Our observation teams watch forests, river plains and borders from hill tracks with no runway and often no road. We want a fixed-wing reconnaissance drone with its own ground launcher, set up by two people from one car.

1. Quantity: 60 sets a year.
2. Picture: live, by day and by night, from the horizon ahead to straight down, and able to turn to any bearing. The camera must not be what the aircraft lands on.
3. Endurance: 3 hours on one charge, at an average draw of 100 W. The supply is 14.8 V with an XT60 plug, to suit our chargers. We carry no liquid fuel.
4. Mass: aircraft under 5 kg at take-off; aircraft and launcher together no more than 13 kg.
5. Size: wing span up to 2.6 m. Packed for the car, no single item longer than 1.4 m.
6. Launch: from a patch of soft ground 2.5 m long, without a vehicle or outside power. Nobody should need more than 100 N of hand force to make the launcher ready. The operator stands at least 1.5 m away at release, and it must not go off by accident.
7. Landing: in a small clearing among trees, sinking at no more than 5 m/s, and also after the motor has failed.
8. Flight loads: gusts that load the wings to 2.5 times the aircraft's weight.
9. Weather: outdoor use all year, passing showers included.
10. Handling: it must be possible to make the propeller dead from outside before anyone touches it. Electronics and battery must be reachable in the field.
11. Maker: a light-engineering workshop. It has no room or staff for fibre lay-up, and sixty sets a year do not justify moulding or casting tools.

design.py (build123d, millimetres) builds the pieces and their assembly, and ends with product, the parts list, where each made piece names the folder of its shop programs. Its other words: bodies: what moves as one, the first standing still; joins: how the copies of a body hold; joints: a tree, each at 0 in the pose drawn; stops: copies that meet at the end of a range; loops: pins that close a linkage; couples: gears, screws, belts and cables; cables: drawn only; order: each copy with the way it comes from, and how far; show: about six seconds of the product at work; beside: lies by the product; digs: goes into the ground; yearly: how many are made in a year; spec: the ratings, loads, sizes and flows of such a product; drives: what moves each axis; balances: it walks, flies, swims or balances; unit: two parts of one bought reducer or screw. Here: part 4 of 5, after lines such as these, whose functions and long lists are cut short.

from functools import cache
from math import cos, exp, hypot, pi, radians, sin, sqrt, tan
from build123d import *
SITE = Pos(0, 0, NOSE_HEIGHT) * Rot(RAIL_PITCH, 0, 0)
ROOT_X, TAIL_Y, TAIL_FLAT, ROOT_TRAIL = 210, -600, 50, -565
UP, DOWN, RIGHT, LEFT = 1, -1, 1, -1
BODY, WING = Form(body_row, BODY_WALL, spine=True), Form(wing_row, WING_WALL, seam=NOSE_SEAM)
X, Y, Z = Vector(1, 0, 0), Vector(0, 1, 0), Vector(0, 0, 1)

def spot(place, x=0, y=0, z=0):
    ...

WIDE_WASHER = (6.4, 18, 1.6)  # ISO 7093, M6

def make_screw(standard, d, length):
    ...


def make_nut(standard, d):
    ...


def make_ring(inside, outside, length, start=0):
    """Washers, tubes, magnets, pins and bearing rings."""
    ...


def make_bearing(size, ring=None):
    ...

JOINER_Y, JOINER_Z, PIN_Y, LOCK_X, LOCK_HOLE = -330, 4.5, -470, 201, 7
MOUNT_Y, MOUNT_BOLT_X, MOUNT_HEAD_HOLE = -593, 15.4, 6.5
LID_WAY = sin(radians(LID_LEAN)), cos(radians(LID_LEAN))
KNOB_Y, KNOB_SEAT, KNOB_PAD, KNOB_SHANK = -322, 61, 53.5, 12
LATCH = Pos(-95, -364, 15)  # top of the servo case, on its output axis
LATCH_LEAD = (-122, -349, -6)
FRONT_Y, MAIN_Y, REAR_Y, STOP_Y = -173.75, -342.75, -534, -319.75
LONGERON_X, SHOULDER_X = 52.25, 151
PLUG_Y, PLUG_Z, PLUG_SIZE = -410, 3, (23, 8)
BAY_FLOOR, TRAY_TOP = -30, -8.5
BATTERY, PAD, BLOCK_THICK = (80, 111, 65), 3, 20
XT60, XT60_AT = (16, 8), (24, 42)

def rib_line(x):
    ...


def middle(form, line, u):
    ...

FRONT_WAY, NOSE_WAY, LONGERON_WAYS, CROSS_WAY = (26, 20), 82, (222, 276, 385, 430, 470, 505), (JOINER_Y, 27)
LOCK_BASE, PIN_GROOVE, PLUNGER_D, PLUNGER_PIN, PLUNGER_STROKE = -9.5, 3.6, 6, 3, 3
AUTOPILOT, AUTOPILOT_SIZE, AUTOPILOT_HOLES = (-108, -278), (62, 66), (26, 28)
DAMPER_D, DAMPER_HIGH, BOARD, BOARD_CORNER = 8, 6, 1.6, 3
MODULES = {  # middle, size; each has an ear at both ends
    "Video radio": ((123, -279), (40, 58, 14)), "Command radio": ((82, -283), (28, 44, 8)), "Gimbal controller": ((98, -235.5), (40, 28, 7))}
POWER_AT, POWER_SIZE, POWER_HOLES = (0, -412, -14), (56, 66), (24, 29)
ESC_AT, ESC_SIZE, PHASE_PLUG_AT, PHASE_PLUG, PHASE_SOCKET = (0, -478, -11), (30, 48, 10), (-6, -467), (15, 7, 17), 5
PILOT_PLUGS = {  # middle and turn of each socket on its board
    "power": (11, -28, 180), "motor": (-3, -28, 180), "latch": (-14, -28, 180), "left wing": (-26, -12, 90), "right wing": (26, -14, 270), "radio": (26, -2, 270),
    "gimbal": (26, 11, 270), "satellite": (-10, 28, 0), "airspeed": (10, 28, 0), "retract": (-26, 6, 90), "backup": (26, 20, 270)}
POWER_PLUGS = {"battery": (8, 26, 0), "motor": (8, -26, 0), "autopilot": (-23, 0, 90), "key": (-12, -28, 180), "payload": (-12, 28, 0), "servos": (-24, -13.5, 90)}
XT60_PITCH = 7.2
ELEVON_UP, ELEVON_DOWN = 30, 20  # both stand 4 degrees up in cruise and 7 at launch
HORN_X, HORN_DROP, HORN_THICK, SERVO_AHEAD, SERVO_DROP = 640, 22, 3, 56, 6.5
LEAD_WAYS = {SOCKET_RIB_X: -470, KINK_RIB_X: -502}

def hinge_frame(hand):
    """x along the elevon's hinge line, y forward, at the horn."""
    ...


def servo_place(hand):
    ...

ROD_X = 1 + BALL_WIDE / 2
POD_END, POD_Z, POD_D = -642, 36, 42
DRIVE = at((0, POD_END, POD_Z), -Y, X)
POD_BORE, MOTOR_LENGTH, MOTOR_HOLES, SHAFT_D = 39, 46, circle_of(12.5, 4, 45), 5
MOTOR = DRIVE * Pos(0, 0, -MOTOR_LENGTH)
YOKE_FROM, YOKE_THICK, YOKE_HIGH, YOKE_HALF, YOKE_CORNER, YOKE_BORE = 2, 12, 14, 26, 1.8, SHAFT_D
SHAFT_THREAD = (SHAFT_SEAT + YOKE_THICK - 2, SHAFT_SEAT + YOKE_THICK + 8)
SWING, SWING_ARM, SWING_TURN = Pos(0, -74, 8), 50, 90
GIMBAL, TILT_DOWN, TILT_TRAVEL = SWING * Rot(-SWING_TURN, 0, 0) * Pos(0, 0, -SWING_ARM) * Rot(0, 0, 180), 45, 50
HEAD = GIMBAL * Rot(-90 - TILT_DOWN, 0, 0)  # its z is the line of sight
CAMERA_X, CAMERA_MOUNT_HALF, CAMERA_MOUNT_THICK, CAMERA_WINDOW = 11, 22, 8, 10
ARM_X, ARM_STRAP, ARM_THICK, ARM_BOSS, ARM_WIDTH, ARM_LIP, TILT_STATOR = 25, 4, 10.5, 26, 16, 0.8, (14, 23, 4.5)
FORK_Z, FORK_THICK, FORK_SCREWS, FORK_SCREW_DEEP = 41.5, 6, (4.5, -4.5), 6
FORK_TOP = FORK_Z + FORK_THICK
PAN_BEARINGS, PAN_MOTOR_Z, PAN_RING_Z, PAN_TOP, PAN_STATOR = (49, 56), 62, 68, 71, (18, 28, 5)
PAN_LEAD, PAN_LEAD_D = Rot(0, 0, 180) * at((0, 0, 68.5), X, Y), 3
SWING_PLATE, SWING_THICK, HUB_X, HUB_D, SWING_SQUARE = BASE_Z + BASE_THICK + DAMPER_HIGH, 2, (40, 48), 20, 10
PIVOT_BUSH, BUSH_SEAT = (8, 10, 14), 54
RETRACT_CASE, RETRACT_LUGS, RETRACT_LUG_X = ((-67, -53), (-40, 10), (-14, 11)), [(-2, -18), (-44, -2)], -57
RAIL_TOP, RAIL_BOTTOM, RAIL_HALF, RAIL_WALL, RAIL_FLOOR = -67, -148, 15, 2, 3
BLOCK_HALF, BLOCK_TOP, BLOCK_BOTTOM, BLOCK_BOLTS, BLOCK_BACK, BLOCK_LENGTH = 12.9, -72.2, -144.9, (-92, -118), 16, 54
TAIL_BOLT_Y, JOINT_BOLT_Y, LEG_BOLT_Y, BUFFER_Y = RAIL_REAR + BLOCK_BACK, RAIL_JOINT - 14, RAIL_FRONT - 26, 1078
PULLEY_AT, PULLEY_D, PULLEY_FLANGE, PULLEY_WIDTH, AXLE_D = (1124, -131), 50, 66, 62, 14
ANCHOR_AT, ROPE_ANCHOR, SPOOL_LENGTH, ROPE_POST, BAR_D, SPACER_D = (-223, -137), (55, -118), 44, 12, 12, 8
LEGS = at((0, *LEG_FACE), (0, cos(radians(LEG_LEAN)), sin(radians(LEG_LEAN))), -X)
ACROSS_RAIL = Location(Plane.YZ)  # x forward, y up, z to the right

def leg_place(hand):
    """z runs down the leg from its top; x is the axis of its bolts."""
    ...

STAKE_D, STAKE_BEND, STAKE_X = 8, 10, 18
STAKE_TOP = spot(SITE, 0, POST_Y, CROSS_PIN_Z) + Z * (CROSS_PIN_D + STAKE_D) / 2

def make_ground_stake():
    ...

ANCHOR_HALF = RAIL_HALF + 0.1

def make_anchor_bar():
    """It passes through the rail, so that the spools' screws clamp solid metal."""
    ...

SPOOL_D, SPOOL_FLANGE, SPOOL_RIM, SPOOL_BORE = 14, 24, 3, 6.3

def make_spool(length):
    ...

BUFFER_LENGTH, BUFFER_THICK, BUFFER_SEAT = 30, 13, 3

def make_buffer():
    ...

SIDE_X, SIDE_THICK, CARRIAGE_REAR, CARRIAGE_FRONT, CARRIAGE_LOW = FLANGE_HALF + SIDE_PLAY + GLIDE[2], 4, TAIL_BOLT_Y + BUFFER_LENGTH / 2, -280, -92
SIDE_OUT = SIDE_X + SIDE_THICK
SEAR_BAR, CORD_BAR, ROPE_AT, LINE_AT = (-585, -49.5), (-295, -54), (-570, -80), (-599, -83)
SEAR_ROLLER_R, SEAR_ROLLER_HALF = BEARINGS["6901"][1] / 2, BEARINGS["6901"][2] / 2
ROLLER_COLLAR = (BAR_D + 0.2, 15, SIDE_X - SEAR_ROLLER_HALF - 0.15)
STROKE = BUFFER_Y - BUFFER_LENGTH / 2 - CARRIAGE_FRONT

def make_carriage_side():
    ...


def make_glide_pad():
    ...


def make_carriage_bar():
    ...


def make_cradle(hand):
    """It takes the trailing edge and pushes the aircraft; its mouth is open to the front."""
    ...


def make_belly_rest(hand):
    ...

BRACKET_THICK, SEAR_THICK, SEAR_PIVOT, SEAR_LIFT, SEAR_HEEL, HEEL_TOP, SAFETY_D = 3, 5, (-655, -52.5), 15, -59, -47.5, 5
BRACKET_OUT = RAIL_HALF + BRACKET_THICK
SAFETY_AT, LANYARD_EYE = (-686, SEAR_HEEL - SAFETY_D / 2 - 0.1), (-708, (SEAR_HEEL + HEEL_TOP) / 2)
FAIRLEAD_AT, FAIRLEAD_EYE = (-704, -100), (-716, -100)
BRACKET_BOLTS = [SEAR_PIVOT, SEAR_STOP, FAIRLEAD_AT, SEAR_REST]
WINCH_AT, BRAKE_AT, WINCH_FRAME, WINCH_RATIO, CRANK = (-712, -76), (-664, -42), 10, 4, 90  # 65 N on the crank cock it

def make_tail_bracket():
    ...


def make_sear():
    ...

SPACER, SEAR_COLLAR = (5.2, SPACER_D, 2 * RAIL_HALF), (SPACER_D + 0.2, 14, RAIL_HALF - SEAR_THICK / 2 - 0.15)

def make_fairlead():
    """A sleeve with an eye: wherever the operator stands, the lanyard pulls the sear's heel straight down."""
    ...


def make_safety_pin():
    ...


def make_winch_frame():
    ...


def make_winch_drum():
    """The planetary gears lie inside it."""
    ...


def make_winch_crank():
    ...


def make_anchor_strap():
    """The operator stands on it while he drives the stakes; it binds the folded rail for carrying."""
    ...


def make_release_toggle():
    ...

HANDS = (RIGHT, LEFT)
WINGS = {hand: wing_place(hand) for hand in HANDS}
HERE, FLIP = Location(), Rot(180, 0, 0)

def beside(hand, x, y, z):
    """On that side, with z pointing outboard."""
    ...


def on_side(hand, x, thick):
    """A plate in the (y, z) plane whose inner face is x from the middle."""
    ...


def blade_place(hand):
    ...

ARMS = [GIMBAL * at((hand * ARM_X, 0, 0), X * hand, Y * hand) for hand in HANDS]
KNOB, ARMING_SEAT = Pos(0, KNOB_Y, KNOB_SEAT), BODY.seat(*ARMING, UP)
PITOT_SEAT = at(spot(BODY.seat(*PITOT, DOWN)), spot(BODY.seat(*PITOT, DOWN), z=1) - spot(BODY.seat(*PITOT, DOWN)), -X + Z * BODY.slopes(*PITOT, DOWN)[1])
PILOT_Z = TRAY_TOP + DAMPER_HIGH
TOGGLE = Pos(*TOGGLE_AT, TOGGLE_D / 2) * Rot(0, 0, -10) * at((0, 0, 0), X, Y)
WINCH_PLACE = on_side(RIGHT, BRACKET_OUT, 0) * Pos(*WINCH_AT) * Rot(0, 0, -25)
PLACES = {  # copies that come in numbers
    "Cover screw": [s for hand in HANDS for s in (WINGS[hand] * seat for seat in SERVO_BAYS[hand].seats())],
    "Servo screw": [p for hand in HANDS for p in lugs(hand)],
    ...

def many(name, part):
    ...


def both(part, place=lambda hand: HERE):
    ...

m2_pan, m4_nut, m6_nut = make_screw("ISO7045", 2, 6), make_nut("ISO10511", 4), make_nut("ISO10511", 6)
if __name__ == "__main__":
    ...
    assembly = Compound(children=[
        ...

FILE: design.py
        *[SITE * beside(RIGHT, 0, *p) * make_anchor_bar() for p in (ANCHOR_AT, ROPE_ANCHOR)],  # Anchor bar
        *many("Cord spool", make_spool(SPOOL_LENGTH)),  # Cord spool
        *many("Anchor screw", make_screw("ISO4762", 6, 55)),  # Anchor screw
        *many("Rope post", make_spool(ROPE_POST)),  # Rope post
        *many("Rope post bolt", make_screw("ISO7380", 6, 25)),  # Rope post bolt
        *many("Rope post nut", m6_nut),  # Rope post nut
        *many("Rope anchor screw", make_screw("ISO4762", 6, 25)),  # Rope anchor screw
        *many("Buffer", make_buffer()),  # Buffer
        *many("Tail buffer screw", make_screw("ISO7380", 5, 20)),  # Tail buffer screw
        SITE * beside(LEFT, RAIL_HALF + BUFFER_SEAT, BUFFER_Y, BLOCK_BOLTS[0]) * make_screw("ISO7380", 5, 45),  # Buffer bolt-1
        SITE * beside(RIGHT, RAIL_HALF + BUFFER_SEAT, BUFFER_Y, BLOCK_BOLTS[0]) * make_nut("ISO10511", 5),  # Buffer nut-1
        *both(make_carriage_side(), lambda hand: on_side(hand, SIDE_X, SIDE_THICK)),  # Carriage side
        *many("Glide pad", make_glide_pad()),  # Glide pad
        *[SITE * beside(RIGHT, 0, *p) * make_carriage_bar() for p in (SEAR_BAR, CORD_BAR)],  # Carriage bar
        SITE * beside(RIGHT, -SEAR_ROLLER_HALF, *SEAR_BAR) * make_bearing("6901"),  # Sear roller-1
        *many("Roller collar", make_ring(*ROLLER_COLLAR)),  # Roller collar
        *many("Roller", make_bearing("624")),  # Roller
        *many("Roller washer", make_ring(4.3, 9, 0.8)),  # Roller washer
        *many("Roller screw", make_screw("ISO7380", 4, 16)),  # Roller screw
        *many("Roller nut", m4_nut),  # Roller nut
        *many("Spool screw", make_screw("ISO4762", 6, 55)),  # Spool screw
        SITE * make_cradle(RIGHT),  # Right cradle-1
        SITE * make_cradle(LEFT),  # Left cradle-1
        *many("Cradle washer", make_ring(*WIDE_WASHER)),  # Cradle washer
        *many("Cradle screw", make_screw("ISO4762", 6, 25)),  # Cradle screw
        SITE * make_belly_rest(RIGHT),  # Right belly rest-1
        SITE * make_belly_rest(LEFT),  # Left belly rest-1
        *many("Pad screw", make_screw("ISO7380", 4, 20)),  # Pad screw
        *many("Pad nut", m4_nut),  # Pad nut
        *both(make_tail_bracket(), lambda hand: on_side(hand, RAIL_HALF, BRACKET_THICK)),  # Tail bracket
        *many("Bracket screw, thread lock", make_screw("ISO7380", 5, 12)),  # Bracket screw, thread lock
        *many("Bracket spacer", make_ring(*SPACER)),  # Bracket spacer
        *many("Sear collar", make_ring(*SEAR_COLLAR)),  # Sear collar
        SITE * Pos(-SEAR_THICK / 2, 0, 0) * ACROSS_RAIL * make_sear(),  # Sear-1
        SITE * Pos(0, *FAIRLEAD_AT) * make_fairlead(),  # Fairlead-1
        SITE * beside(LEFT, BRACKET_OUT, *SAFETY_AT) * make_safety_pin(),  # Safety pin-1
        SITE * on_side(RIGHT, BRACKET_OUT, 0) * make_winch_frame(),  # Winch frame-1
        SITE * WINCH_PLACE * make_winch_drum(),  # Winch drum-1
        SITE * WINCH_PLACE * make_winch_crank(),  # Winch crank-1
        *many("Winch screw", make_screw("ISO4762", 5, 45)),  # Winch screw
        Location() * make_anchor_strap(),  # Anchor strap-1
        *[Pos(hand * STAKE_X, STAKE_TOP.Y) * make_ground_stake() for hand in HANDS],  # Ground stake
        TOGGLE * make_release_toggle(),  # Release toggle-1
    ])


# ---------------------------------------------------------------- the product
def point(p, place=HERE):
    """A point of the aircraft frame, or of a place in it, over the ground."""
    return [round(v, 3) for v in spot(SITE * place, *p)]


def way(v, place=HERE):
    return [round(c, 6) for c in spot(SITE * place, *v) - spot(SITE * place)]


def made(material, finish, *names):
    return {n: {"folder": n.lower().replace(" ", "_"), "material": material, "finish": finish} for n in names}


def stock(size, *names):
    return {n: {"bought": size, "material": "stainless steel 304", "finish": "stainless steel"} for n in names}


def bought(what, finish, grams, *names, **more):
    return {n: {"bought": what, "finish": finish, "grams": grams, **more} for n in names}


def sided(*names):
    return [f"{side} {n}" for n in names for side in ("Right", "Left")]


def thread(d, start, end, male=False):
    return {"male": male, "d": d, "pitch": {2: 0.4, 3: 0.5, 5: 0.8, 6: 1}[d], "from": list(start), "to": list(end)}


WHITE, BLACK = "#f0f2f5 paint", "#1c1d20 paint"
MOTOR_NAME = "brushless outrunner motor 3548, 800 Kv, 14.8 V 600 W, with two shielded ball bearings"
WING_SERVO = "thin wing servo 30 x 10 x 35, 5 V, metal gears 300:1, ball bearing, potentiometer, 0.6 N m"
LATCH_SERVO = "micro servo 23 x 12 x 24, 5 V, metal gears, potentiometer, 0.3 N m"
PAN_MOTOR, TILT_MOTOR = "frameless brushless gimbal motor 28 x 5, 12 V", "frameless brushless gimbal motor 23 x 4.5, 12 V"
PAN_ENCODER, TILT_ENCODER = "magnetic ring encoder 38 mm, 14 bit, 5 V", "magnetic ring encoder 23 mm, 14 bit, 5 V"
SLIP_RING, WINCH = "capsule slip ring 7.9 mm, 12 ways, 1 A", "hand winch 100 kg with 4:1 planetary gearbox, load brake and line"
RETRACT_SERVO, PLUNGER = "worm-geared servo 50 x 14 x 25, 5 V, self-locking, potentiometer, 0.6 N m", "sprung index plunger with knob, pin 3, stroke 3, plain body 6"
PUSHROD, RAIL_LATCH, RAIL_HINGE = "M2 pushrod with two ball ends, 56 mm", "flat swing latch with keeper", "strap hinge 26 x 92"
DAMPER_THREADS = [thread(3, (0, 0, 0), (0, 0, 4.2)), thread(3, (0, 0, DAMPER_HIGH), (0, 0, DAMPER_HIGH + 4.5), True)]
RIBS = ["Wing root rib", "Pin rib", "Socket rib", "Kink rib", "Servo rib", "Outer rib", "Inner tip rib", "Tip rib"]
WEBS = ["Main spar", "Middle spar", "Inner rear spar", "Outer rear spar"]
# Every screw into metal that has no nylon-insert nut is set with medium thread lock, but for the wing screws and wing nuts.
PIECES = {
    **made("PC", WHITE, "Upper body shell", "Lower body shell", *sided("upper wing skin", "lower wing skin")),
    **made("PA12", WHITE, "Front hatch", "Parachute lid", "Bridle fin", "Air scoop", "Belly cover", "Tail cone", "Radio scoop", *sided("shoulder panel", "elevon", "servo cover", "winglet")),
    **made("PA12", "dark grey plastic", "Hatch frame", "Parachute tub", "Belly frame", "Wing lock", "Gimbal well", "Swing frame", "Fork cheek", "Front head shell", "Rear head shell", "Fairlead",
           *sided("servo frame", "cradle", "belly rest")),
    **made("PA12", "white plastic", *sided("panel frame")),
    **made("phenolic laminate", "black plastic", "Front bulkhead", "Main bulkhead", "Rear bulkhead", "Longeron", "Shoulder rib", "Body root rib", "Battery tray", "Battery stop",
           "Inner push rib", "Outer push rib", "Autopilot tray", "Radio tray", *RIBS, *WEBS),
    **made("foam", "dark grey foam", "Battery pad", "Battery block"),
    **made("FR4", "green plastic", "Autopilot board", "Power board"),
    **made("aluminium 6061-T6", "aluminium", "Motor mount", "Pan housing", "Fork bar", "Fork arm", "Camera mount", "Gimbal base", "Rail bridge", "Tail block",
           "Rail block", "Leg block", "Cord spool"),
    **made("aluminium 7075-T6", "aluminium", "Propeller yoke", "Pan shaft", "Incidence pin", "Trunnion", "Tail post"), **made("brass C360", "brass", "Balance weight"),
    **made("aluminium 6063-T6", BLACK, "Rear rail", "Front rail"),
    **made("aluminium 6061-T6", BLACK, "Leg plate", "Leg", "Carriage side", "Tail bracket", "Rope post"),
    **made("stainless steel 420", "stainless steel", "Sear"), **made("stainless steel 304", "stainless steel", "Lid spring"),
    **made("stainless steel 303", "stainless steel", "Carriage bar", "Bracket spacer", "Pulley axle", "Anchor bar"),
    **made("acetal (POM)", "black plastic", "Cord pulley", "Sear collar", "Roller collar", "Leg plug"),
    **made("acetal (POM)", "#e8482c plastic", "Release toggle"),
    **stock("TAPPING 2.2x6.5", "Latch servo screw", "Belly screw", "Cover screw", "Servo screw", "Retract screw"),
    **stock("TAPPING 2.2x16", "Head screw"), **stock("TAPPING 2.9x9.5", "Power board screw"),
    **stock("ISO4762 M3x35", "Mount bolt"), **stock("ISO7045 M2x6", "Housing screw", "Encoder screw"), **stock("ISO7045 M2x8", "Fork screw", "Link screw"), **stock("ISO7045 M2x12", "Camera screw"),
    **stock("ISO7045 M3x5", "Autopilot screw", "Gimbal screw"), **stock("ISO7380 M3x5", "Hinge screw, thread lock"),
    **stock("ISO7380 M3x6", "Module screw", "Mount screw"), **stock("ISO7380 M3x10", "Motor screw, thread lock"),
    **stock("ISO10642 M3x6", "Bridge screw, thread lock", "Latch screw, thread lock"), **stock("ISO4032 M2", "Link nut"), **stock("ISO4026 M4x5", "Yoke set screw"),
    **stock("ISO7380 M4x16", "Roller screw"), **stock("ISO7380 M4x20", "Pad screw"),
    **stock("ISO7380 M5x12", "Block screw, thread lock", "Bracket screw, thread lock"), **stock("ISO7380 M5x20", "Tail buffer screw"), **stock("ISO7380 M5x45", "Buffer bolt"), **stock("ISO4762 M5x45", "Winch screw"),
    **stock("ISO7380 M6x12", "Pulley screw"), **stock("ISO7380 M6x20", "Leg plate screw"), **stock("ISO7380 M6x25", "Rope post bolt"), **stock("ISO7380 M6x45", "Leg bolt"),
    **stock("ISO4762 M6x25", "Cradle screw", "Rope anchor screw"), **stock("ISO4762 M6x55", "Anchor screw", "Spool screw"),
    **stock("ISO4032 M3", "Autopilot nut", "Module nut", "Gimbal nut"), **stock("ISO10511 M4", "Roller nut", "Pad nut"), **stock("ISO10511 M5", "Buffer nut", "Yoke nut"),
    **stock("ISO10511 M3", "Blade nut"), **stock("ISO10511 M6", "Rope post nut"), **stock("DIN315 M6", "Leg nut"), **stock("ISO7089 M4", "Roller washer"),
    **stock("ISO2338 3x28", "Winglet pin"), **stock("ISO2338 2x6", "Tilt stop pin"), **stock("ISO2338 8x100", "Cross pin"),
    **stock("BEARING 624", "Roller"), **stock("BEARING 6901", "Sear roller"),
    **stock("BEARING 6801", "Pan bearing outer ring", "Pan bearing inner ring"), **stock("BEARING 686", "Tilt bearing outer ring", "Tilt bearing inner ring"),
    "Hatch insert": {"bought": "INSERT M3x4"},
    "Tip magnet": {"bought": "MAGNET 8x3"}, "Winglet magnet": {"bought": "MAGNET 8x3"},
    **bought("wing screw M3 x 12 with nylon wing", "light grey plastic", 1.6, "Hatch screw", threads=[thread(3, (0, 0, 0), (0, 0, -KNOB_SHANK), True)]),
    **bought("blade bolt M3 x 20, class 12.9, with plain shank", "blackened steel", 1.6, "Blade bolt", threads=[thread(3, (0, 0, 1 - YOKE_HIGH), (0, 0, -20), True)]),
    **bought("wide washer ISO 7093, 6.4 x 18 x 1.6", "stainless steel", 2.8, "Pulley washer", "Cradle washer", material="stainless steel 304"),
    **bought("wing screw DIN 316, M6 x 20", "stainless steel", 12, "Post screw", material="stainless steel 304", threads=[thread(6, (0, 0, 0), (0, 0, -20), True)]),
    **bought("packed annular parachute 1.5 m, drag coefficient 2.2, light ripstop with aramid lines", "orange fabric", 120, "Parachute", material="fabric"),
    **bought("packed pilot chute 0.4 m, light ripstop", "orange fabric", 8, "Pilot chute", material="fabric"),
    **bought(RETRACT_SERVO, "black plastic", 34, "Retract servo"), **bought(RETRACT_SERVO, "aluminium", 5, "Retract shaft"),
    **bought("flanged nylon bush 8 x 10 x 15", "dark grey plastic", 0.6, "Pivot bush", material="PA6"),
    **bought(PLUNGER, "stainless steel", 2.2, "Lock plunger"), **bought(PLUNGER, "black plastic", 1.8, "Plunger pin"),
    **bought(LATCH_SERVO, "black plastic", 13, "Latch servo"), **bought(LATCH_SERVO, "aluminium", 1.5, "Latch arm"),
    **bought(WING_SERVO, "black plastic", 25, "Elevon servo"), **bought(WING_SERVO, "white plastic", 1.5, "Servo arm"),
    **bought(PUSHROD, "stainless steel", 2, "Pushrod"), **bought(PUSHROD, "brass", 0.15, "Link ball", material="brass C360"),
    **bought("carbon strip 15 x 1, 955 long", "black plastic", 22, *sided("upper spar cap", "lower spar cap")),

    **bought("glass-cloth seam tape, cut to shape, laid in adhesive", WHITE, 5, "Nose tape", *sided("seam tape"), material="fabric", flexible=True),
    **bought("sealing tape 20 mm, self-adhesive", "light grey plastic", 1.8, *sided("root tape"), material="PVC", flexible=True),
    **bought("aramid hinge tape 14 mm, self-adhesive", WHITE, 1.2, *sided("hinge tape"), material="fabric", flexible=True),
    **bought("sealing tape 12 mm, self-adhesive, die-cut", "light grey plastic", 1, *sided("panel tape"), material="PVC", flexible=True),
    **bought("turbulator tape 2 mm, self-adhesive", WHITE, 0.6, *sided("turbulator"), material="PET", flexible=True),
    **bought("sealed two-pole panel socket for a loop key", "dark grey plastic", 3, "Arming socket"), **bought("loop key, main switch", "white plastic", 2, "Arming plug"),
    **bought("angled pitot-static tube 4.5 mm", "aluminium", 3, "Pitot tube"),
    **bought("carbon tube 18 x 16.1, 420 long", "black plastic", 33, "Body spar socket"), **bought("carbon tube 18 x 16.1, 152 long, one end shut", "black plastic", 13, "Wing spar socket"),
    **bought("carbon tube 16 x 14, 720 long", "black plastic", 53, "Wing joiner"),
    **bought("six-pin wing socket, keyed", "green plastic", 2.5, "Root socket"), **bought("six-pin wing plug, keyed", "green plastic", 2.5, "Wing plug"),
    **bought("XT60 panel socket", "yellow plastic", 4, "Battery socket"), **bought("XT60 plug", "yellow plastic", 4, "Battery plug"),
    **bought("lithium polymer battery 4S 14.8 V 21 Ah, 311 Wh, high-energy cells, with 60 A fuse, protection board and thermistor", "#30343c plastic", 1230, "Battery"),
    **bought("backup battery 38 x 20 x 40, two CR123A lithium cells with regulator 4.8 V 3 A and plug", "dark grey plastic", 50, "Backup battery"),
    **bought("hook-and-loop strap 20 mm", "red fabric", 6, "Battery strap", material="fabric", flexible=True),
    **bought("rubber mount 8 x 6, M3 male and female", "black rubber", 1.2, "Autopilot damper", "Gimbal damper", threads=DAMPER_THREADS),
    **bought("satellite receiver with patch antenna and compass, 5 V", "#d8c8a0 plastic", 16, "Satellite receiver"),
    **bought("differential pressure airspeed sensor, I2C, 5 V", "blue plastic", 4, "Airspeed sensor"),
    **bought("video radio with encoder, 14.8 V 7 W", "aluminium", 55, "Video radio"), **bought("command radio 900 MHz, 5 V 3 W", "aluminium", 15, "Command radio"),
    **bought("two-axis brushless gimbal controller with inertial sensor, 14.8 V 4 W", "green plastic", 10, "Gimbal controller"),
    **bought("finned heat sink 26 x 40 x 14 with thermal adhesive pad", "aluminium", 16, "Heat sink", material="aluminium 6063-T6"),
    **bought("servo regulator, 14.8 V in, two current-limited outputs of 5 V 3 A", "blue plastic", 14, "Servo regulator"),
    **bought("three-pole motor plug 60 A, keyed", "yellow plastic", 5, "Motor plug"),
    **bought("self-adhesive dipole antenna", "black plastic", 2, "Antenna"),
    **bought("sensorless brushless motor controller 50 A, 14.8 V, with brake", "blue plastic", 42, "Motor controller"),
    **bought(MOTOR_NAME, "dark grey paint", 95, "Motor stator", threads=[thread(3, (x, y, 0), (x, y, 6)) for x, y in MOTOR_HOLES]),
    **bought(MOTOR_NAME, "dark grey paint", 70, "Motor rotor", threads=[thread(5, *[(0, 0, z) for z in SHAFT_THREAD], True)]),
    **bought("folding carbon propeller blade 12 x 8, root 8 mm", "#45484e plastic", 8, "Propeller blade"),
    **bought(PAN_MOTOR, "copper", 11, "Pan stator"), **bought(PAN_MOTOR, "steel", 5, "Pan rotor"),
    **bought(TILT_MOTOR, "copper", 7, "Tilt stator"), **bought(TILT_MOTOR, "steel", 3.5, "Tilt rotor"),
    **bought(PAN_ENCODER, "green plastic", 3.5, "Pan encoder"), **bought(PAN_ENCODER, "black plastic", 1.2, "Pan encoder ring"),
    **bought(TILT_ENCODER, "green plastic", 1.5, "Tilt encoder"), **bought(TILT_ENCODER, "black plastic", 0.8, "Tilt encoder ring"),
    **bought(SLIP_RING, "black plastic", 3, "Slip ring stator"), **bought(SLIP_RING, "brass", 1.5, "Slip ring rotor"),
    **bought("day camera module 1080p with lens, 5 V 1 W", "black plastic", 18, "Day camera", threads=[thread(2, (k, k, 0), (k, k, 5)) for k in (7, -7)]),
    **bought("uncooled thermal camera 640 x 512 with lens, 5 V 1 W", "aluminium", 24, "Thermal camera", threads=[thread(2, (k, k, 0), (k, k, 5)) for k in (7, -7)]),
    **bought("insulating sleeve 3 x 1.9, cut to length", "white plastic", 0.2, "Lead bush", "Lead liner", material="PVC"),
    **bought("six-axis inertial sensor module", "green plastic", 1, "Head inertial sensor"),
    **bought("coated glass window 18 x 1", "clear", 0.6, "Day window", material="glass"), **bought("germanium window 18 x 1", "#3a3550 plastic", 1.4, "Thermal window", material="glass"),
    **bought(RAIL_LATCH, "stainless steel", 19, "Rail latch", "Latch keeper"), **bought(RAIL_LATCH, "stainless steel", 35, "Latch lever"),
    **bought(RAIL_HINGE, "stainless steel", 21, "Rail hinge", "Hinge leaf"),
    **bought("glide pad 36 x 9 x 0.5, nylon, self-adhesive", "white plastic", 0.2, "Glide pad", material="PA6"),
    "Ground stake": {"bought": "hairpin ground stake, 8 thick, 290 in the ground", "finish": "zinc steel", "material": "steel C45"},
    **bought("ferrule for 25 mm tube, round end", "black rubber", 38, "Leg foot", material="rubber EPDM"),
    **bought("rubber buffer 30 x 22 x 13 with steel seat", "black rubber", 12, "Buffer"),
    **bought("ring pin 5 x 44 with detent ball, grip 36", "stainless steel", 12, "Safety pin"),
    **bought(WINCH, "black paint", 230, "Winch frame", threads=[thread(5, (*p, 0), (*p, WINCH_FRAME)) for p in BRACKET_BOLTS]),
    **bought(WINCH, "black paint", 230, "Winch drum"), **bought(WINCH, "black paint", 130, "Winch crank"),
    **bought("webbing strap 25 mm with an eyelet", "black fabric", 9, "Anchor strap", material="fabric", flexible=True),
}


# order of assembly
def copies(*names):
    return [n if n[-1].isdigit() or n[0] == "@" else f"{n}-1" for n in names]


def put(*names, come=None, travel=120, place=HERE, **more):
    step = {"put": copies(*names), **more}
    return [{**step, "from": way(come, place), "travel": travel} if come else step]


def each(*names, come=Z, travel=120, place=HERE):
    return [step for n in names for step in put(n, come=come, travel=travel, place=place)]


def fit(name, numbers=None, travel=30, sense=1):
    """Copies that go in along their own axes."""
    steps = {}
    for n in numbers or range(1, len(PLACES[name]) + 1):
        steps.setdefault(tuple(way(Z * sense, PLACES[name][n - 1])), []).append(f"{name}-{n}")
    return [{"put": names, "from": list(come), "travel": travel} for come, names in steps.items()]


def group(name, *steps):
    return [{"group": name, "steps": [s for some in steps for s in some]}]


def pair(name, travel=60, place=HERE):
    """Copy 1 from the right, copy 2 from the left."""
    return put(f"{name}-1", come=X, travel=travel, place=place) + put(f"{name}-2", come=-X, travel=travel, place=place)


def built(steps):
    return [c for s in steps for c in (built(s["steps"]) if "group" in s else s["put"]) if c[0] != "@"]


def wing_order(hand):
    n, side, wing = (1, "Right", WINGS[hand]) if hand == RIGHT else (2, "Left", WINGS[hand])
    out, one, two = X * hand, lambda *names: [f"{k}-{n}" for k in names], (2 * n - 1, 2 * n)
    frame = wing * hinge_frame(hand)
    return group(f"{side} wing",
                 put(f"{side} lower wing skin"), each(f"{side} servo frame", f"{side} lower spar cap", *one(*WEBS, *RIBS), f"{side} upper spar cap", travel=50, place=wing),
                 each(*one("Wing spar socket", "Incidence pin", "Wing plug"), come=-out, travel=160), put(*one("Tip magnet"), come=out, travel=20, place=wing),
                 each(f"{side} upper wing skin", f"{side} turbulator", travel=50, place=wing), put(f"{side} seam tape", come=Y, travel=30, place=wing),
                 put(f"{side} elevon", come=-Z, travel=40, place=wing), put(f"{side} hinge tape", come=Z, travel=20, place=wing),
                 group(f"{side} servo", put(f"{side} servo cover"), put(*one("Elevon servo", "Servo arm"), come=Z, travel=40, place=frame), fit("Servo screw", two)),
                 put(f"@{side} servo", come=-Z, travel=40, place=wing), fit("Cover screw", range(4 * n - 3, 4 * n + 1)),
                 put(*one("Pushrod"), *[f"Link ball-{k}" for k in two], come=-Z, travel=20, place=frame), fit("Link screw", two, 12), fit("Link nut", two, 6),
                 group(f"{side} winglet", put(f"{side} winglet"), put(*one("Winglet magnet"), *[f"Winglet pin-{k}" for k in two], come=-out, travel=30, place=wing)),
                 put(f"@{side} winglet", come=out, travel=40, place=wing))


def arm_order(n, fixed, turning):
    arm = ARMS[n - 1]
    return (group(f"arm {n}", put(f"Fork arm-{n}"), put(f"Tilt bearing outer ring-{n}", f"Tilt bearing inner ring-{n}", come=-Z, travel=15, place=arm), fit("Tilt stop pin", [n], sense=-1))
            + put(f"@arm {n}", come=Z, travel=30, place=arm) + put(fixed, turning, come=Z, travel=20, place=arm))


HEAD_ORDER = group("head", put("Camera mount"), pair("Trunnion", place=HEAD), put("Lead liner", come=-X, travel=40, place=HEAD), each("Day camera", "Thermal camera", travel=40, place=HEAD),
                   fit("Camera screw"), put("Head inertial sensor", come=-Z, travel=20, place=HEAD), put("Front head shell", come=Z, travel=50, place=HEAD),
                   group("rear shell", put("Rear head shell"), put("Balance weight", come=Z, travel=40, place=HEAD)),
                   put("@rear shell", come=-Z, travel=50, place=HEAD), fit("Head screw", travel=50), put("Day window", "Thermal window", come=Z, travel=10, place=HEAD))


def along_pan(sense, travel, *names):
    return put(*names, come=Z * sense, travel=travel, place=GIMBAL)


GIMBAL_ORDER = group(
    "gimbal",
    group("pan stage", put("Pan housing"), put("Lead bush", come=Z, travel=10, place=GIMBAL * PAN_LEAD),
          group("spindle", put("Pan shaft"), along_pan(1, 40, "Pan bearing outer ring-1", "Pan bearing inner ring-1")), along_pan(-1, 40, "@spindle"),
          along_pan(1, 30, "Pan bearing outer ring-2", "Pan bearing inner ring-2"),
          along_pan(-1, 20, "Gimbal base"), fit("Housing screw"), along_pan(-1, 20, "Fork bar"),
          along_pan(1, 20, "Pan stator", "Pan rotor"), along_pan(1, 20, "Pan encoder", "Pan encoder ring"), fit("Encoder screw"),
          along_pan(1, 40, "Slip ring stator", "Slip ring rotor")),
    put("@pan stage"), HEAD_ORDER, along_pan(-1, 60, "@head"),
    arm_order(1, "Tilt stator", "Tilt rotor"), arm_order(2, "Tilt encoder", "Tilt encoder ring"), fit("Fork screw"), pair("Fork cheek", place=GIMBAL))
SWING_ORDER = group("swing", put("Swing frame"), fit("Gimbal damper", sense=-1), fit("Gimbal nut"), GIMBAL_ORDER, along_pan(-1, 40, "@gimbal"), fit("Gimbal screw", travel=100))
PUSH_RIBS = [f"{name} push rib-{n}" for name in ("Inner", "Outer") for n in (1, 2)]
AIRCRAFT_ORDER = group(
    "aircraft",
    put("Lower body shell"),
    each("Belly frame", "Longeron-1", "Longeron-2", "Main bulkhead", "Front bulkhead", "Rear bulkhead", "Shoulder rib-1", "Shoulder rib-2", "Battery tray", "Parachute tub", *PUSH_RIBS),
    group("stop", put("Battery stop"), put("Battery socket", come=-Y, travel=16)), put("@stop", come=Z),
    *[group(f"root {n}", put(f"Body root rib-{n}"), put(f"Root socket-{n}", come=-X * hand, travel=30),
            put(f"Wing lock-{n}", come=-X * hand, travel=30)) + put(f"@root {n}", come=Z, travel=60)
      for n, hand in ((1, RIGHT), (2, LEFT))],
    put("Body spar socket", come=X, travel=440),
    group("well", put("Gimbal well"), SWING_ORDER, put("@swing", come=-Z), put("Pivot bush", come=X, travel=20), put("Retract servo", "Retract shaft", come=-X, travel=20), fit("Retract screw")),
    put("@well", come=Z),
    each("Battery pad", "Antenna-1", "Antenna-2"),
    group("autopilot", put("Autopilot tray"), fit("Autopilot damper", sense=-1), fit("Autopilot nut"), put("Autopilot board", come=Z, travel=20), fit("Autopilot screw"),
          put("Satellite receiver", "Airspeed sensor", come=Z, travel=20)),
    group("radios", put("Radio tray"), put(*MODULES, come=Z, travel=30), fit("Module screw"), fit("Module nut"), put("Heat sink", "Servo regulator", come=Z, travel=20)),
    group("hatch frame", put("Hatch frame"), put("Hatch insert", come=Z, travel=20)),
    group("back", put("Upper body shell"), each(*sided("panel frame"), come=-Z, travel=20)),
    each("@autopilot", "@radios", "@hatch frame", "Tail cone", "Bridle fin", "@back"),
    put("Nose tape", come=Y, travel=30), put("Air scoop", come=X + Z, travel=30), put("Radio scoop", come=-Z, travel=30), put("Pitot tube", come=Z, travel=30, place=PITOT_SEAT),
    each("Arming socket", "Arming plug", travel=30, place=ARMING_SEAT),
    group("motor", put("Motor mount"), put("Motor stator", "Motor rotor", come=-Y, travel=40), fit("Motor screw, thread lock")), put("@motor", come=-Y, travel=70), fit("Mount screw"), fit("Mount bolt", travel=40),
    group("power", put("Belly cover"), put("Power board", "Motor controller", come=Z, travel=30), fit("Power board screw"), put("Motor plug", come=Z, travel=20)), put("@power", come=-Z, travel=50), fit("Belly screw"),
    *[put(f"Lock plunger-{n}", f"Plunger pin-{n}", come=-Z, travel=30) for n in (1, 2)],
    each(*sided("shoulder panel", "panel tape"), travel=20),
    put("Wing joiner", come=X, travel=600),
    *[wing_order(hand) + put(f"@{side} wing", come=X * hand, travel=180, aside={f"Plunger pin-{n}": [-PLUNGER_STROKE * c for c in way(Z)]}) + put(f"{side} root tape", in_place="wound")
      for n, side, hand in ((1, "Right", RIGHT), (2, "Left", LEFT))],
    put("Battery", path=[[20 * c for c in way(Y)], [120 * c for c in way(Z)]]), group("block", put("Battery block"), put("Backup battery", come=Z, travel=50)), put("@block", come=Z), put("Battery strap", in_place="threaded"), put("Battery plug", come=Y, travel=12),
    put("Parachute", come=Z), put("Latch servo", "Latch arm", come=Z, travel=50), fit("Latch servo screw"), put("Lid spring", come=Z, travel=30),
    group("lid", put("Parachute lid"), put("Pilot chute", come=-Z, travel=20)),
    put("@lid", come=(0, *LID_WAY), travel=40, aside={"Latch arm-1": [8 * c for c in way(Y - X)]}),
    put("Front hatch", come=(0, -LID_WAY[0], LID_WAY[1]), travel=40), put("Hatch screw", come=Z, travel=20),
    group("propeller", put("Propeller yoke"), each("Propeller blade-1", "Propeller blade-2", come=-Y, travel=30), fit("Blade bolt"), fit("Blade nut")),
    put("@propeller", come=-Y, travel=30), put("Yoke nut", come=-Y, travel=20), put("Yoke set screw", come=Y, travel=20, place=DRIVE))
CARRIAGE_ORDER = group(
    "carriage",
    *[group(f"side {n}", put(f"Carriage side-{n}"), fit("Glide pad", (2 * n - 1, 2 * n)), *[fit(name, range(4 * n - 3, 4 * n + 1)) for name in ("Roller washer", "Roller", "Roller screw", "Roller nut")],
            put(f"{side} cradle", f"{side} belly rest", come=X * hand, travel=30), *[fit(name, range(3 * n - 2, 3 * n + 1)) for name in ("Pad screw", "Pad nut")],
            *[fit(name, [n]) for name in ("Rope post bolt", "Rope post", "Rope post nut")])
      for n, side, hand in ((1, "Right", RIGHT), (2, "Left", LEFT))],
    put("@side 1"), fit("Rope post bolt", [3]), fit("Rope post", [5]), fit("Rope post nut", [3]), put("Carriage bar-1", "Carriage bar-2", come=-X, travel=30), each("Roller collar-1", "Sear roller", "Roller collar-2", come=-X, travel=60),
    put("@side 2", come=-X, travel=40),
    fit("Cord spool", (1, 2)), fit("Spool screw", travel=70), fit("Cradle washer"), fit("Cradle screw"))
ORDER = [s for some in (
    put("Rear rail"), put("Tail block", come=-Y, travel=70), put("Rail block", come=Y, travel=60), fit("Block screw, thread lock", range(1, 5)),
    put("Front rail", come=Y, travel=40), put("Rail latch", "Latch keeper", come=Z, travel=20), fit("Latch screw, thread lock"), put("Latch lever", come=Z, travel=20),
    put("Rail hinge", "Hinge leaf", come=-Z, travel=20), fit("Hinge screw, thread lock"),
    fit("Rail bridge"), fit("Bridge screw, thread lock"), pair("Tail bracket"), put("Anchor strap", come=-X, travel=30), fit("Bracket screw, thread lock"), fit("Buffer", (1, 2)), fit("Tail buffer screw"),
    CARRIAGE_ORDER, put("@carriage", come=Y, travel=1900),
    group("sear", put("Bracket spacer-1"), put("Sear", come=X, travel=30), pair("Sear collar")),
    group("fairlead", put("Bracket spacer-3"), put("Fairlead", come=X, travel=40)),
    each("Bracket spacer-2", "@fairlead", come=-Y, travel=70), put("@sear", come=Z, travel=60), put("Bracket spacer-4", come=Z, travel=30),
    put("Winch frame", "Winch drum", "Winch crank", come=X, travel=40), fit("Winch screw", travel=50), put("Safety pin", come=-X, travel=50),
    put("Bracket spacer-5", come=X, travel=40), fit("Buffer", (3, 4)), put("Buffer bolt", come=-X, travel=60), put("Buffer nut", come=X, travel=20),
    put("Anchor bar-1", "Anchor bar-2", come=X, travel=40), fit("Cord spool", (3, 4)), fit("Anchor screw", travel=60), fit("Rope post", (3, 4)), fit("Rope anchor screw"),
    put("Pulley axle", come=X), pair("Cord pulley", 80), fit("Pulley washer"), fit("Pulley screw"),
    put("Leg block", come=Y, travel=60), fit("Block screw, thread lock", range(5, 9)), put("Leg plate", come=Z, travel=30, place=LEGS), fit("Leg plate screw"),
    *[group(f"leg {n}", put(f"Leg-{n}"), put(f"Leg plug-{n}", come=-Z, travel=80, place=leg_place(hand)), put(f"Leg foot-{n}", come=Z, travel=100, place=leg_place(hand)))
      for n, hand in ((1, RIGHT), (2, LEFT))],
    each("@leg 1", "@leg 2", travel=40, place=LEGS), fit("Leg bolt", travel=50), fit("Leg nut"),
    group("post", put("Tail post"), put("Cross pin", come=X, travel=70)), put("@post", come=-Z, travel=60), put("Post screw", come=-Y, travel=30),
    [{"put": [name], "from": [0, 0, 1], "travel": travel} for name, travel in (("Ground stake-1", 40), ("Ground stake-2", 40), ("Release toggle-1", 40))],
    AIRCRAFT_ORDER, put("@aircraft", come=Y, travel=400)) for s in some]

# bodies and joints
MOVING = {
    "pan": copies("Pan shaft", "Pan bearing inner ring-1", "Pan bearing inner ring-2", "Pan rotor", "Pan encoder ring", "Slip ring rotor", "Fork bar", "Tilt stator", "Tilt encoder",
                  *[f"{name}-{n}" for name in ("Fork arm", "Fork cheek", "Tilt stop pin", "Tilt bearing outer ring") for n in (1, 2)], *[f"Fork screw-{n}" for n in (1, 2, 3, 4)]),
    "head": built(HEAD_ORDER) + copies("Tilt rotor", "Tilt encoder ring", "Tilt bearing inner ring-1", "Tilt bearing inner ring-2"),
    "propeller": copies("Motor rotor", "Propeller yoke", "Yoke set screw", "Yoke nut", "Blade bolt-1", "Blade bolt-2", "Blade nut-1", "Blade nut-2"),
    "right blade": ["Propeller blade-1"], "left blade": ["Propeller blade-2"],
    **{f"{side} {body}": [copy, *[f"Link {part}-{k}" for part in ("ball", "screw", "nut")]] for n, side in ((1, "right"), (2, "left"))
       for body, copy, k in (("elevon", f"{side.title()} elevon-1", 2 * n - 1), ("servo arm", f"Servo arm-{n}", 2 * n))},
    "right pushrod": ["Pushrod-1"], "left pushrod": ["Pushrod-2"], "right plunger": ["Plunger pin-1"], "left plunger": ["Plunger pin-2"],
    "latch arm": ["Latch arm-1"], "parachute lid": ["Parachute lid-1", "Pilot chute-1"], "front hatch": ["Front hatch-1"], "hatch screw": ["Hatch screw-1"]}
MOVING["swing"] = [c for c in built(SWING_ORDER) if c not in MOVING["pan"] + MOVING["head"]] + ["Retract shaft-1"]
BODIES = {"launcher": [], "carriage": built(CARRIAGE_ORDER), "aircraft": [c for c in built(AIRCRAFT_ORDER) if all(c not in some for some in MOVING.values())], **MOVING,
          "sear": ["Sear-1"], "safety pin": ["Safety pin-1"], "winch": ["Winch drum-1"], "crank": ["Winch crank-1"], "right pulley": ["Cord pulley-1"], "left pulley": ["Cord pulley-2"]}


def joint(name, kind, on, moves, p, axis, place=HERE, **more):
    return {"name": name, "type": kind, "on": on, "moves": moves, "at": point(p, place), "axis": way(axis, place), **more}


def elevon_joints(hand, side):
    frame = WINGS[hand] * hinge_frame(hand)
    return [joint(f"{side} elevon", "hinge", "aircraft", f"{side} elevon", (0, 0, 0), X, frame, range=[-ELEVON_UP, ELEVON_DOWN], flexes=f"{side.title()} hinge tape-1"),
            joint(f"{side} servo", "hinge", "aircraft", f"{side} servo arm", (hand * 6, SERVO_AHEAD, -SERVO_DROP), X, frame),
            joint(f"{side} pushrod", "hinge", f"{side} servo arm", f"{side} pushrod", (-hand * ROD_X, SERVO_AHEAD, -HORN_DROP), X, frame)]


LATCH_TURN, UNSCREWED, PIN_PULL, FLIGHT = 70, 360 * 2 * (KNOB_SHANK + 3), 50, 900
JOINTS = [
    joint("safety pin", "slide", "launcher", "safety pin", (0, *SAFETY_AT), -X, range=[0, PIN_PULL], comes_out=True),
    joint("sear", "hinge", "launcher", "sear", (0, *SEAR_PIVOT), X, range=[0, SEAR_LIFT], after={"safety pin": PIN_PULL}, holds_by="hand"),
    joint("crank", "hinge", "launcher", "crank", (BRACKET_OUT + 3, *WINCH_AT), X, holds_by=["Winch frame-1", "Winch crank-1"]),
    joint("winch", "hinge", "launcher", "winch", (BRACKET_OUT + 20, *WINCH_AT), X),
    joint("right pulley", "hinge", "launcher", "right pulley", (46, *PULLEY_AT), X),
    joint("left pulley", "hinge", "launcher", "left pulley", (-46, *PULLEY_AT), X),
    joint("launch", "slide", "launcher", "carriage", (0, -450, RAIL_TOP), Y, range=[0, STROKE], after={"safety pin": PIN_PULL, "sear": SEAR_LIFT}, holds_by="load"),  # the cords pull it
    joint("take-off", "slide", "carriage", "aircraft", (0, -570, 0), Y, range=[0, FLIGHT], comes_out=True),
    *[joint(f"{side} wing lock", "slide", "aircraft", f"{side} plunger", (hand * LOCK_X, PIN_Y, JOINER_Z - 10), -Z, range=[0, PLUNGER_STROKE], holds_by=[f"Lock plunger-{n}", f"Plunger pin-{n}"])
      for n, side, hand in ((1, "right", RIGHT), (2, "left", LEFT))],
    joint("camera swing", "hinge", "aircraft", "swing", (RETRACT_LUG_X, 0, 0), X, SWING, range=[0, SWING_TURN], after={"safety pin": PIN_PULL, "sear": SEAR_LIFT, "launch": STROKE, "take-off": FLIGHT}),
    joint("camera pan", "hinge", "swing", "pan", (0, 0, PAN_BEARINGS[1]), Z, GIMBAL),
    joint("camera tilt", "hinge", "pan", "head", (0, 0, 0), X, GIMBAL, range=[-TILT_TRAVEL, TILT_TRAVEL]),
    joint("propeller", "hinge", "aircraft", "propeller", (0, 0, -20), Z, DRIVE),
    *[joint(f"{side} blade", "hinge", "propeller", f"{side} blade", (0, 0, 0), Y, blade_place(hand), range=[0, 90], holds_by="load")  # spinning opens it, the airflow folds it
      for hand, side in ((RIGHT, "right"), (LEFT, "left"))],
    *elevon_joints(RIGHT, "right"), *elevon_joints(LEFT, "left"),
    joint("parachute latch", "hinge", "aircraft", "latch arm", (0, 0, 0), Z, LATCH, range=[0, LATCH_TURN]),
    joint("parachute lid", "slide", "aircraft", "parachute lid", (-116, -438, 20), (0, *LID_WAY), range=[0, 90], loose=True, after={"parachute latch": LATCH_TURN}),
    joint("hatch screw", "screw", "aircraft", "hatch screw", (0, KNOB_Y, KNOB_PAD), Z, pitch=0.5, range=[0, UNSCREWED], comes_out=True),
    joint("front hatch", "slide", "aircraft", "front hatch", (0, -228, 66), (0, -LID_WAY[0], LID_WAY[1]), range=[0, 90], loose=True, after={"hatch screw": UNSCREWED}),
]


def joined(how, first, *others):
    return [[*copies(first, other), how] for other in others]


def wing_joins(n, side):
    one = lambda *names: [f"{k}-{n}" for k in names]
    frame = [f"{side} seam tape", *one(*WEBS[1:], *RIBS)]
    return (joined("glue", f"{side} lower wing skin", f"{side} upper wing skin", f"{side} servo frame", f"{side} lower spar cap", *frame)
            + joined("glue", f"{side} upper wing skin", f"{side} turbulator", f"{side} hinge tape", f"{side} upper spar cap", *frame) + joined("glue", f"{side} elevon", f"{side} hinge tape")
            + joined("glue", f"Main spar-{n}", f"{side} upper spar cap", f"{side} lower spar cap", *one("Wing root rib", "Socket rib", "Kink rib", "Servo rib", "Outer rib"))
            + joined("glue", *one("Middle spar", "Wing root rib", "Socket rib", "Kink rib")) + joined("glue", *one("Inner rear spar", "Wing root rib", "Socket rib", "Kink rib"))
            + joined("glue", f"{side} root tape", "Upper body shell", f"{side} upper wing skin")
            + joined("glue", f"Carriage side-{n}", f"Glide pad-{2 * n - 1}", f"Glide pad-{2 * n}")
            + joined("glue", f"Wing root rib-{n}", *one("Wing spar socket", "Incidence pin", "Wing plug")) + joined("glue", *one("Socket rib", "Wing spar socket"))
            + joined("glue", *one("Pin rib", "Incidence pin")) + joined("glue", *one("Tip rib", "Tip magnet")) + joined("magnet", *one("Tip magnet", "Winglet magnet"))
            + joined("glue", f"{side} winglet", *one("Winglet magnet"), f"Winglet pin-{2 * n - 1}", f"Winglet pin-{2 * n}")
            + joined("glue", f"Body root rib-{n}", "Body spar socket", *one("Root socket", "Wing lock")) + joined("glue", *one("Wing lock", "Lock plunger"))
            + joined("glue", f"{side} panel frame", "Upper body shell", f"Longeron-{n}") + joined("glue", f"{side} panel tape", "Upper body shell", f"{side} shoulder panel")
            + joined("glue", f"Longeron-{n}", "Body spar socket", "Battery tray", "Battery stop", "Bridle fin")
            + joined("press", f"Pan bearing outer ring-{n}", "Pan housing") + joined("press", f"Pan bearing inner ring-{n}", "Pan shaft")
            + joined("press", *one("Fork arm", "Tilt bearing outer ring")) + joined("glue", *one("Fork arm", "Fork cheek", "Tilt stop pin"))
            + joined("press", f"Trunnion-{n}", "Camera mount", f"Tilt bearing inner ring-{n}") + joined("press", *one("Leg", "Leg foot")))


FRAME = ["Front bulkhead", "Main bulkhead", "Rear bulkhead", "Parachute tub", *PUSH_RIBS, *[f"{name}-{n}" for name in ("Longeron", "Shoulder rib", "Body root rib") for n in (1, 2)]]
JOINS = (joined("glue", "Lower body shell", "Upper body shell", "Belly frame", "Gimbal well", "Pitot tube", "Radio scoop", "Nose tape", *FRAME)
         + joined("glue", "Upper body shell", "Hatch frame", "Bridle fin", "Air scoop", "Tail cone", "Arming socket", "Nose tape", *FRAME)
         + joined("glue", "Gimbal well", "Front bulkhead", "Pivot bush") + joined("press", "Retract shaft", "Swing frame") + joined("glue", "Rear head shell", "Balance weight")
         + joined("glue", "Video radio", "Heat sink") + joined("glue", "Radio tray", "Servo regulator") + joined("glue", "Pilot chute", "Parachute lid")
         + joined("press", "Tail post", "Cross pin") + joined("glue", "Bracket spacer-3", "Fairlead")
         + joined("rests", "Ground stake-1", "Cross pin") + joined("rests", "Ground stake-2", "Cross pin")
         + joined("glue", "Autopilot tray", "Longeron-2", "Shoulder rib-2", "Satellite receiver", "Airspeed sensor") + joined("glue", "Radio tray", "Longeron-1", "Shoulder rib-1")
         + joined("glue", "Radio tray", *[f"Module nut-{n}" for n in range(1, 7)]) + joined("glue", "Parachute tub", "Lid spring")
         + joined("glue", "Battery stop", "Battery socket", "Battery pad") + joined("rests", "Battery block", "Battery tray") + joined("press", "Backup battery", "Battery block") + joined("glue", "Belly cover", "Motor controller") + joined("press", "Motor plug", "Motor controller")
         + joined("glue", "Antenna-1", "Shoulder rib-1") + joined("glue", "Antenna-2", "Main bulkhead") + joined("tie", "Battery strap", "Battery", "Battery tray")
         + joined("press", "Battery plug", "Battery socket") + joined("press", "Arming plug", "Arming socket") + joined("press", "Hatch frame", "Hatch insert")
         + joined("rests", "Parachute", "Lower body shell")
         + joined("glue", "Pan housing", "Pan stator", "Lead bush") + joined("glue", "Pan shaft", "Pan rotor", "Pan encoder ring", "Slip ring rotor") + joined("press", "Pan shaft", "Fork bar")
         + joined("glue", "Pan encoder", "Slip ring stator") + joined("glue", "Fork arm-1", "Tilt stator") + joined("glue", "Fork arm-2", "Tilt encoder")
         + joined("glue", "Trunnion-1", "Tilt rotor") + joined("glue", "Trunnion-2", "Tilt encoder ring", "Lead liner") + joined("glue", "Camera mount", "Head inertial sensor")
         + joined("glue", "Front head shell", "Day window", "Thermal window") + wing_joins(1, "Right") + wing_joins(2, "Left"))


# cables and cords
def cable(d, finish, *stops, place=HERE, body="aircraft", ends=None):
    """A stop is a point, or a point and the way that the cable runs there; ends is the body of the last stop, if that is another."""
    points = [Vector(s[0] if isinstance(s, list) else s) for s in stops]
    runs = [(b - a).normalized() for a, b in zip(points, points[1:])]
    ways = [Vector(s[1]) if isinstance(s, list) else a + b for s, a, b in zip(stops, runs[:1] + runs, runs + runs[-1:])]
    bodies = body if isinstance(body, list) else [body] * (len(stops) - 1) + [ends or body]
    return {"d": d, "finish": finish, "through": [[b, point(p, place), way(w.normalized(), place)] for b, p, w in zip(bodies, points, ways)]}


def on_pilot(name, sense=1):
    x, y, _ = PILOT_PLUGS[name]
    return [(AUTOPILOT[0] + x, AUTOPILOT[1] + y, PILOT_Z + BOARD), Z * sense]


def on_power(name, sense=1, pin=0):
    x, y, _ = POWER_PLUGS[name]
    return [(POWER_AT[0] + x + pin * XT60_PITCH / 2, POWER_AT[1] + y, POWER_AT[2] + BOARD), Z * sense]


def crossing(z, aft=0):
    """Through both longerons, over the joiner."""
    return [[(x, CROSS_WAY[0] - aft, z), X] for x in (-LONGERON_X - 3, LONGERON_X + 3)]


def to_root(hand, aside=0):
    """Under the joiner to a wing's socket."""
    x = 184 + aside
    return [(hand * (x - 6), -312, -2), [(hand * x, JOINER_Y, -7), -Y], [(hand * x, MAIN_Y - 4, -6.5), -Y],
            [(hand * x, PLUG_Y + 16 + aside, PLUG_Z), -Y], [(hand * (ROOT_X - 12), PLUG_Y + aside, PLUG_Z), X * hand]]


def through_shoulder(hand, y=-296, z=11):
    return [(hand * SHOULDER_X, y, z), X * hand - Y * 0.3]


def service_loop(name):
    """A lead passes over its socket on the power board and comes back to it."""
    (x, y, z), _ = on_power(name)
    return [[(x, y - 18, z + 31), -Y], [(x, y - 27, z + 22), -Z], [(x, y - 18, z + 13), Y], [(x, y - 9, z + 13), Y], [(x, y, z + 4), -Z], on_power(name, -1)]


def reverse(stops):
    return [[s[0], -Vector(s[1])] if isinstance(s, list) else s for s in stops[::-1]]


def wing_core(hand, k, colour):
    case = servo_place(hand) * Pos(hand * 9, 22, 0)
    ribs = [(hand * x, y, middle(WING, rib_line(x), -y)) for x, y in [*LEAD_WAYS.items(), (596, -516)]]
    return cable(1.2, colour, [(hand * (ROOT_X + 12.2), PLUG_Y, PLUG_Z - 0.3), X * hand], *ribs, [spot(case, -hand * 14, 14), X * hand],
                 [spot(case), spot(case, y=-1) - spot(case)], place=WINGS[hand] * Pos(0, 0, 1.25 * k))


def power_pair(pin, colour):
    x, (_, _, top), end = XT60_AT[0] + pin * XT60_PITCH / 2, BATTERY, ESC_AT[1] + ESC_SIZE[1] / 2
    inlet, outlet = on_power("battery", -1, pin), on_power("motor", pin=pin)
    (back, y, _), z = inlet[0], 18 + 2.5 * pin
    loop = [[(back + 28, y - 6, z + 2), -Y - Z * 0.2], [(back + 28, y - 28, z), -Y], [(back + 14, y - 42, z), -X], [(back, y - 28, z), Y], [(back, y - 14, z), Y], [(back, y, z - 14), -Z]]
    return [cable(POWER_D, colour, [(x, STOP_Y + 13.7, XT60_AT[1]), Y], [(x, -278, BAY_FLOOR + top), Y - Z * 0.5]),
            cable(POWER_D, colour, [(x, STOP_Y - 11.2, XT60_AT[1]), -Y], [(x, MAIN_Y - 2, 37.5), -Y - Z * 0.3], *loop, inlet),
            cable(POWER_D, colour, outlet, [(*outlet[0][:2], 5), Z], [(outlet[0][0], outlet[0][1] - 15, 20), -Y], [(outlet[0][0], outlet[0][1] - 30, 5), -Z], [(outlet[0][0], end - 14, ESC_AT[2] + ESC_SIZE[2]), -Z])]


def payload_pair(pin, colour):
    """From the power board under the joiner to the video radio, and on to the gimbal controller."""
    stops = [*reverse(service_loop("payload")), [(2, -374, 14), X + Y * 0.3], [(LONGERON_X, -378, 2), X], [(78, MAIN_Y - 4, -9), Y], [(82, JOINER_Y + 2, -7), Y + X * 0.3], [(92, -316, 1), X + Y + Z],
             [(110, -296, VIDEO_TOP), X + Y - Z * 0.8]]
    return [cable(1.6, colour, *stops, place=Pos(0.9 * pin, -0.9 * pin)),
            cable(1.6, colour, [(108, -262, VIDEO_TOP), Z], [(105, -250, 14), Y - X * 0.2], [(101, -237, CONTROLLER_TOP), -Z], place=Pos(0.9 * pin, 0))]


def servo_pairs(pin, colour):
    """From the power board to the servo regulator, and from there to the right and the left root socket."""
    ways = [[*reverse(service_loop("servos")), [(-20, -396, 23), Y + X * 0.3], [(2, -368, 16), X + Y * 0.3], [(LONGERON_X, -381, 5), X], [(84, MAIN_Y - 4, -7), Y], [(87, JOINER_Y + 2, -7), Y + X * 0.3],
             [(97, -314, -2), Y + X * 0.4 + Z * 0.3], [(99.5, -290, -2), Y], [(99.5, -256, 3), Y], [(116, -226, 9), X + Y * 0.4], [(128, -222, REGULATOR_TOP), -Z]],
            [[(140, -217, REGULATOR_TOP), Z], [(SHOULDER_X, -217, 8), X], [(174, -250, 3), -Y + X * 0.2], *to_root(RIGHT, 3)],
            [[(130, -232, REGULATOR_TOP), Z], [(118, -238, 16), -X - Y * 0.4], (80, -270, 30), (69, -312, 27), *reverse(crossing(26, -3)), (-100, -320, 17), (-134, -306, 13),
             through_shoulder(LEFT, -299, 8), *to_root(LEFT, 3)]]
    return [cable(1.4, colour, *stops, place=Pos(0.7 * pin, -0.7 * pin)) for stops in ways]


def phase(k):
    """From the motor's base under its mount, through the rear bulkhead, to the plug on the controller."""
    x, (middle_x, y), top = (PHASE_D + 0.2) * k, PHASE_PLUG_AT, ESC_AT[2] + ESC_SIZE[2] + PHASE_PLUG[2] - PHASE_SOCKET
    return cable(PHASE_D, BLACK_LEAD, [tuple(spot(MOTOR, x, -14.5)), Y], [(x, MOUNT_Y + 10, POD_Z - 14.5), Y], [(x, REAR_Y, 26), Y + Z * 0.2], [(x + middle_x, y - 13, top + 25), Y],
                 [(x + middle_x, y, top + 12), -Z], [(x + middle_x, y, top), -Z])


def gimbal_lead(d, colour, side, *rest):
    """From the gimbal controller through the hollow pivot and the swing frame; the rest lies in the gimbal's frame."""
    outside = [[(90.5 + side, CONTROLLER_FRONT, -4), Y], [(NOSE_WAY, FRONT_Y, 4 + side), Y - X * 0.15], (73, -110, 8 + side), [tuple(spot(SWING, 67, -11, side)), Y - X * 0.1],
               [tuple(spot(SWING, BUSH_SEAT + 2, 0, side)), -X]]
    inside = [[(-HUB_X[0], side, SWING_ARM), X], [(-31, side, SWING_ARM + 9), Z], *rest]
    return cable(d, colour, *outside, *[[tuple(spot(GIMBAL, *p)), spot(GIMBAL, *v) - spot(GIMBAL)] for p, v in inside], body=["aircraft"] * len(outside) + ["swing"] * len(inside))


def latch_core(k, colour):
    """Three cores side by side, under the joiner and into the parachute tub."""
    (start, up), aside = on_pilot("latch"), 1.25 * k
    x = start[0] + aside
    return cable(1.2, colour, [(x, *start[1:]), up], [(x, -312, 11), -Y], [(x, -318, 1), -Z], [(x, JOINER_Y + 2, -7.5), -Y], [(x, *LATCH_LEAD[1:]), -Y], [(x, -356, -6), -Y],
                 [tuple(spot(LATCH, -17, aside, -21)), X])


def retract_core(k, colour):
    """Three cores side by side, through the front bulkhead."""
    ((x, y, z), up), aside = on_pilot("retract"), 1.25 * k
    return cable(1.2, colour, [(x, y - aside, z), up], [(-132, -262, 12 + aside), Y + X * 0.3], (-106, -226, 14 + aside), [(3 - NOSE_WAY, FRONT_Y, 12 + aside), Y + X * 0.4],
                 [tuple(spot(SWING, -60, RETRACT_CASE[1][0], 4 + aside)), Y])


def tilt_lead(hand, y, *rest, ends="pan"):
    """From the slip ring, under the fork bar and down the outside of an arm."""
    x = ARM_X + ARM_STRAP
    return cable(1, SIGNAL, [(-hand, y, FORK_TOP - 3), -Z], [(hand * 2.8, y, FORK_Z - 0.7), X * hand], (hand * 16, y, 38.8), [(hand * (x - 3.5), y, 34), X * hand - Z * 0.6], [(hand * (x + 1), y, 27), -Z],
                 [(hand * (x + 1.5), y, 19), -Z], *rest, place=GIMBAL, body="pan", ends=ends)


def camera_lead():
    end = ARM_X + ARM_THICK
    return tilt_lead(LEFT, -0.6, [(0.4 - end, 0, 11), -Z], [(-end - 1.6, 0, 3.2), -Z], [(1.5 - end, 0, 0), X], [(-CAMERA_WINDOW, 0, 0), X], [(-CAMERA_WINDOW / 2 - 2, 0, 0), X], ends="head")


def elastic_cord(x):
    """From the carriage over a pulley to the anchor spool."""
    (y, z), r, reach = PULLEY_AT, (PULLEY_D + CORD_D) / 2, SPOOL_D / 2
    anchored = x - (SIDE_OUT - ANCHOR_HALF) * x / abs(x)
    up, down = Vector(0, y - CORD_BAR[0], z + r - CORD_BAR[1]), Vector(anchored - x, ANCHOR_AT[0] - y, ANCHOR_AT[1] - z + r)
    return cable(CORD_D, RED, [(x, CORD_BAR[0] + reach, CORD_BAR[1]), up], [(x, y, z + r), up], [(x, y + r, z), -Z], [(x, y, z - r), down], [(anchored, ANCHOR_AT[0] + reach, ANCHOR_AT[1]), down],
                 body=["carriage"] + 4 * ["launcher"])


def brake_rope(hand):
    """Polyamide, 635 long, from the carriage to the side of the rail."""
    a, b = Vector(hand * (SIDE_OUT + 4.5), ROPE_AT[0] + SPOOL_D / 2, ROPE_AT[1]), Vector(hand * (ANCHOR_HALF + 4.5), ROPE_ANCHOR[0] - SPOOL_D / 2, ROPE_ANCHOR[1])
    return cable(7, BLACK_LEAD, a, (hand * 29, -440, -116), [(hand * 22, -150, -117), Y], b, body=["carriage", "carriage", "launcher", "launcher"])


def on_back(x, y, lift=1.2):
    return x, y, BODY.z(x, y) + lift
